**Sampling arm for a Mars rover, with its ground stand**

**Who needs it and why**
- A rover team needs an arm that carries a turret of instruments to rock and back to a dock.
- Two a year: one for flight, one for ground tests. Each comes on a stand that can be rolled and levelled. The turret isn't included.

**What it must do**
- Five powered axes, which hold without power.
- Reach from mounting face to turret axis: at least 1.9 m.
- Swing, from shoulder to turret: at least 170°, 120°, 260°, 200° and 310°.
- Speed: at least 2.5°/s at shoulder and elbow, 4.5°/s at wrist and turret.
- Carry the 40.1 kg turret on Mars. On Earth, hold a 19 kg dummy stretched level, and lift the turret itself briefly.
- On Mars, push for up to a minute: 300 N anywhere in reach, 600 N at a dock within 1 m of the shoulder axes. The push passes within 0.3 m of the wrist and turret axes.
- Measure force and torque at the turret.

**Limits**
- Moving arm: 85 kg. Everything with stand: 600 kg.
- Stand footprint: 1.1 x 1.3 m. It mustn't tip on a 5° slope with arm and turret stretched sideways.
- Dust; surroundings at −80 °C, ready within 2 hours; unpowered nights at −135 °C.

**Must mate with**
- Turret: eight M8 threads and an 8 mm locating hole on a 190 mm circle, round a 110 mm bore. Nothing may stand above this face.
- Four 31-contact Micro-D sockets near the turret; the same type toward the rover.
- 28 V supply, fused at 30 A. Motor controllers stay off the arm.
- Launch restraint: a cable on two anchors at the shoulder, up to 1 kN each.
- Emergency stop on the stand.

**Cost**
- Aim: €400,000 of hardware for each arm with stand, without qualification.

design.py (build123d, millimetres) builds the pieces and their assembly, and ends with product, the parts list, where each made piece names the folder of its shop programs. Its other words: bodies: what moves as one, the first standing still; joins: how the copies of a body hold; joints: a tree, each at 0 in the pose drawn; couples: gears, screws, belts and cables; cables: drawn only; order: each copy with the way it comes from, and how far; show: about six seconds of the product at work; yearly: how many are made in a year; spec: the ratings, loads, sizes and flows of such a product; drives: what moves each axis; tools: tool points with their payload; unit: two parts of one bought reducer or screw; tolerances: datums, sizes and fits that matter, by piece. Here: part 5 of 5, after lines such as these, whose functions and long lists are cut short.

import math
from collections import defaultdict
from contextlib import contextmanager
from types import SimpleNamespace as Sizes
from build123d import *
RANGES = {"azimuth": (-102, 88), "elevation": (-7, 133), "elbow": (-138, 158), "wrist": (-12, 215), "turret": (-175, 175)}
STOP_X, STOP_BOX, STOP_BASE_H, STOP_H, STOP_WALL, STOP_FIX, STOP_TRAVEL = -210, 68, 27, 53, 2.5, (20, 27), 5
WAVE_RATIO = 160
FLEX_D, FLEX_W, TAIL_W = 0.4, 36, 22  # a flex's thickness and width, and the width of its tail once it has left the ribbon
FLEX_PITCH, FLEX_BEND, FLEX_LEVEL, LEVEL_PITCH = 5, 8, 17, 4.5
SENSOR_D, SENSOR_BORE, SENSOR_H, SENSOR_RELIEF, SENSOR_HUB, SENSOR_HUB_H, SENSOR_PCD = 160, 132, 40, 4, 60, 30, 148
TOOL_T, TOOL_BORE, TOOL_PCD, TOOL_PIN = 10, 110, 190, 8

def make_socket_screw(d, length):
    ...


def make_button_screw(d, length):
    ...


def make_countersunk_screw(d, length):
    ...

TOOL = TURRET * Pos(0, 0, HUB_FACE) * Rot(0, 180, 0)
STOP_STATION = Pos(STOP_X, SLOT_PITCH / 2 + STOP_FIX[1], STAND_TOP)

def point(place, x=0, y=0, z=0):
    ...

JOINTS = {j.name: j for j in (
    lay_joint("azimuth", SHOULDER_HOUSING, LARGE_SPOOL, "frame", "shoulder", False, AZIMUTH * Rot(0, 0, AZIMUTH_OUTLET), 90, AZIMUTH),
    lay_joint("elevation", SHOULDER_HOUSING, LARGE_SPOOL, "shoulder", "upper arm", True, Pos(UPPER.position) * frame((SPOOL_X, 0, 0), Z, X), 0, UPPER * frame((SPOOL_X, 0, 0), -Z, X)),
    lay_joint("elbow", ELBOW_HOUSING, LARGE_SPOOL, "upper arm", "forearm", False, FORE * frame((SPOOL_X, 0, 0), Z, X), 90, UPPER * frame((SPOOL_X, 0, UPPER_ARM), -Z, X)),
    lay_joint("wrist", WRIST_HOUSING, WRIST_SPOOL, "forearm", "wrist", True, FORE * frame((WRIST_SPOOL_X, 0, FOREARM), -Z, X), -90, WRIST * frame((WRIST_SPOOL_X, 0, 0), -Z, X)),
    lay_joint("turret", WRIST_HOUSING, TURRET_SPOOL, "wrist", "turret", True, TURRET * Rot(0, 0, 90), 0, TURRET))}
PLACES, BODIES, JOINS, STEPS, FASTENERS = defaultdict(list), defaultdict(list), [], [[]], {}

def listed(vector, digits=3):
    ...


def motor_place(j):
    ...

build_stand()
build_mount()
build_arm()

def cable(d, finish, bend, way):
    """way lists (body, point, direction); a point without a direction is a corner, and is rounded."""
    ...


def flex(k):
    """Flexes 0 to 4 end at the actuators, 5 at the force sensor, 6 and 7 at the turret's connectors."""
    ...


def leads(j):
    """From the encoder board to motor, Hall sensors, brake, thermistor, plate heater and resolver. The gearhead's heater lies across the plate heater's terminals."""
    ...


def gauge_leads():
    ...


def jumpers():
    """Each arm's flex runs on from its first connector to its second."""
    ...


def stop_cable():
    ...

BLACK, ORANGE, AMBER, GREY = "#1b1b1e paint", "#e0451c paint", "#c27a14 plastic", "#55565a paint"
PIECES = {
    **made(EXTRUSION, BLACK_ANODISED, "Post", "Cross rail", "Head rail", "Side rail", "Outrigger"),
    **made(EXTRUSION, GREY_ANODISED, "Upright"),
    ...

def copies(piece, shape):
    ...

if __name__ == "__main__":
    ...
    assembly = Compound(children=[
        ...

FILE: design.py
        *copies("Button screw M3x8", make_button_screw(3, 8)),  # Button screw M3x8
        *copies("Button screw M3x20", make_button_screw(3, 20)),  # Button screw M3x20
        *copies("Button screw M4x25", make_button_screw(4, 25)),  # Button screw M4x25
        *copies("Button screw M4x20", make_button_screw(4, 20)),  # Button screw M4x20
        *copies("Countersunk screw M3x10", make_countersunk_screw(3, 10)),  # Countersunk screw M3x10
        *copies("Socket screw M5x14", make_socket_screw(5, 14)),  # Socket screw M5x14
        *copies("Socket screw M8x20", make_socket_screw(8, 20)),  # Socket screw M8x20
        *copies("Socket screw M6x8", make_socket_screw(6, 8)),  # Socket screw M6x8
        *copies("Socket screw M5x35", make_socket_screw(5, 35)),  # Socket screw M5x35
        *copies("Socket screw M6x20", make_socket_screw(6, 20)),  # Socket screw M6x20
        *copies("Button screw M3x12", make_button_screw(3, 12)),  # Button screw M3x12
        *copies("Button screw M4x8", make_button_screw(4, 8)),  # Button screw M4x8
        *copies("Button screw M5x6", make_button_screw(5, 6)),  # Button screw M5x6
        *copies("Socket screw M3x10", make_socket_screw(3, 10)),  # Socket screw M3x10
        *copies("Socket screw M6x16", make_socket_screw(6, 16)),  # Socket screw M6x16
    ])

product = {
    "name": "Five-axis rover sampling arm on its stand",
    "yearly": 2,
    "pieces": PIECES,
    "bodies": dict(BODIES),
    "joins": JOINS,
    "tolerances": {"together": [["Large spool hub", "Mitre fitting"], ["Large spool hub", "Output bracket"], ["Shoulder shaft", "Output bracket"],
                                *([shaft, piece] for shaft in ("Shoulder shaft", "Elbow shaft") for piece in ("Large spool hub", "Mitre fitting"))]},
    # Inside the ranges, the controller keeps the links off each other and off the stand: it limits the azimuth to 78 while the upper arm leans back,
    # and folds the elbow back past -110 only with the upper arm lowered and the wrist opened.
    "joints": [
        *({"name": j.name, "type": "hinge", "on": j.parent, "moves": j.child, "at": listed(j.case.position), "axis": listed(j.axis, 6), "range": list(RANGES[j.name])} for j in JOINTS.values()),
        *({"name": body, "type": "hinge", "on": j.fixed, "moves": body, "at": listed(motor_place(j).position), "axis": listed(j.axis, 6)} for j in JOINTS.values() for body in (j.wave, j.rotor)),
        {"name": "stop", "type": "slide", "on": "frame", "moves": "stop button", "at": listed(point(STOP_STATION, 0, 0, STOP_H)), "axis": [0, 0, -1], "range": [0, STOP_TRAVEL]}],
    "couples": [couple for j in JOINTS.values() for couple in (
        {"follows": j.wave, "drive": j.name, "ratio": -j.sign * WAVE_RATIO, "between": [j.generator, j.flexspline], "unit": True},
        {"follows": j.rotor, "drive": j.wave, "ratio": j.housing.g.ratio, "between": [j.sun, j.carrier], "unit": True})],
    # Rated stays within the reducer's average torque and the motor's 0.25 N m, of which 55 % reach the output when cold. Peak is what the motor gives at its current limit,
    # and is within the reducer's repeated peak: 1,534 N m at the shoulder, 1,147 at the elbow, 484 at the small joints. Warm gears pass up to 70 %, so the controller
    # lowers the limit by the joint's thermistor, to 4.7, 4 and 2.4 A. Should that fail, the elbow's 1,460 N m are still under its reducer's momentary 2,030.
    "drives": [{"joint": j.name, "by": [j.stator, j.magnets], "rated": j.housing.g.rated, "peak": j.housing.g.peak, "speed": j.housing.g.speed, "brake": True} for j in JOINTS.values()],
    # The turret's mass. Stretched level, the elevation drive holds at most 485 N m with it on Mars, and 900 N m with the 19 kg dummy of ground tests: both within rated.
    # With the turret itself on Earth it holds up to 1,270 N m, over rated and under peak, which is for short lifts only.
    "tools": [{"on": "Turret plate-1", "at": listed(point(TOOL, 0, 0, SENSOR_H + TOOL_T)), "payload_kg": 40.1}],
    # Supply: one 28 V rail behind a 30 A fuse, from the motor controller in the rover or its ground rack, which is left out. It comes in at the connector bank.
    # Behind that fuse, each feed that goes out on the arm has its own in the controller: 5 A for a small motor's bridge and 10 A for a large one's, 3 A for a joint's heaters, 1 A for a brake, 0.5 A for a board.
    # Flexes 0 to 4, one for each joint, end at that joint's encoder board. Each carries 24 circuits, from and to the controller's channel for that joint:
    #   the motor's three phases (bridge limited to 6 A at the shoulder, 5.1 A at the elbow and 3 A at the two small joints, on two contacts each of the bank's connector),
    #   the brake (switched output, 0.3 A), the two heaters (switched by the thermistor, 2.2 A, on two contacts) and 28 V for the board's step-down converter (0.09 A at 5 V, fused again on the board), each with its own return,
    #   and Hall sensors, encoder (RS-422), resolver and thermistor (inputs). Its shield lies on the connector's shell. Short leads join the board to these parts.
    # A joint and its board are switched on above -40 C. There a shoulder joint, the largest, loses up to 37 W to surroundings at -80 C; its heaters give 61 W, and bring it there in 80 minutes.
    # They are off while it moves. The boards' parts are screened to work from -55 C, and the boards are qualified to stand the night unpowered, down to -135 C.
    # Flex 5 brings 5 V (0.09 A, limited to 0.15 A, with sense lines) to the force sensor's six full bridges. It takes their signals and the sensor's temperature back
    #   to ratiometric 24-bit inputs in the warm controller, which tares them before each contact. Twelve leads join the sensor board to the gauges.
    # Flexes 6 and 7 pass power (3 A a contact, fused in the rover) and data through to the four connectors of the turret's instruments.
    # The stop button's two opening contacts go to the ninth connector, in the coil circuit of the controller's motor and brake contactor: the brakes then close by their springs.
    "cables": [*(cable(FLEX_D, AMBER, FLEX_BEND, flex(k)) for k in range(8)), *(lead for j in JOINTS.values() for lead in leads(j)), *gauge_leads(), *jumpers(), stop_cable()],
    # The flexes are made and tested with their plugs on. From the bank outward, joint by joint, they are threaded through the lid's ring, the hub's slot and the drum's window, and wound
    # into the spool before its slot plug and lid are fitted. All else closes round them from the side: the outlet's halves, covers, tray lids, clamps and slit grommets.
    # The shields go on last, over the plugged boards. Nothing is potted or cut, so a joint comes off the same way.
    "order": STEPS[0],
    "show": [
        {"move": {"elevation": 55, "elbow": 60, "wrist": 150}, "seconds": 2},
        {"move": {"azimuth": 45, "turret": 120}, "seconds": 1.2},
        {"move": {"elevation": 75, "elbow": 50, "wrist": 145}, "seconds": 0.8},
        {"move": {"azimuth": -45, "elevation": 55, "elbow": 60, "wrist": 150, "turret": -90}, "seconds": 1.5},
        {"move": {"azimuth": 0, "elevation": 0, "elbow": 0, "wrist": 0, "turret": 0}, "seconds": 2}],
    "spec": {"grams": 515000, "volts": 28, "hot": {f"{heater}-{k + 1}": 30 for heater in ("Heater", "Plate heater") for k in range(len(JOINTS))}},
}
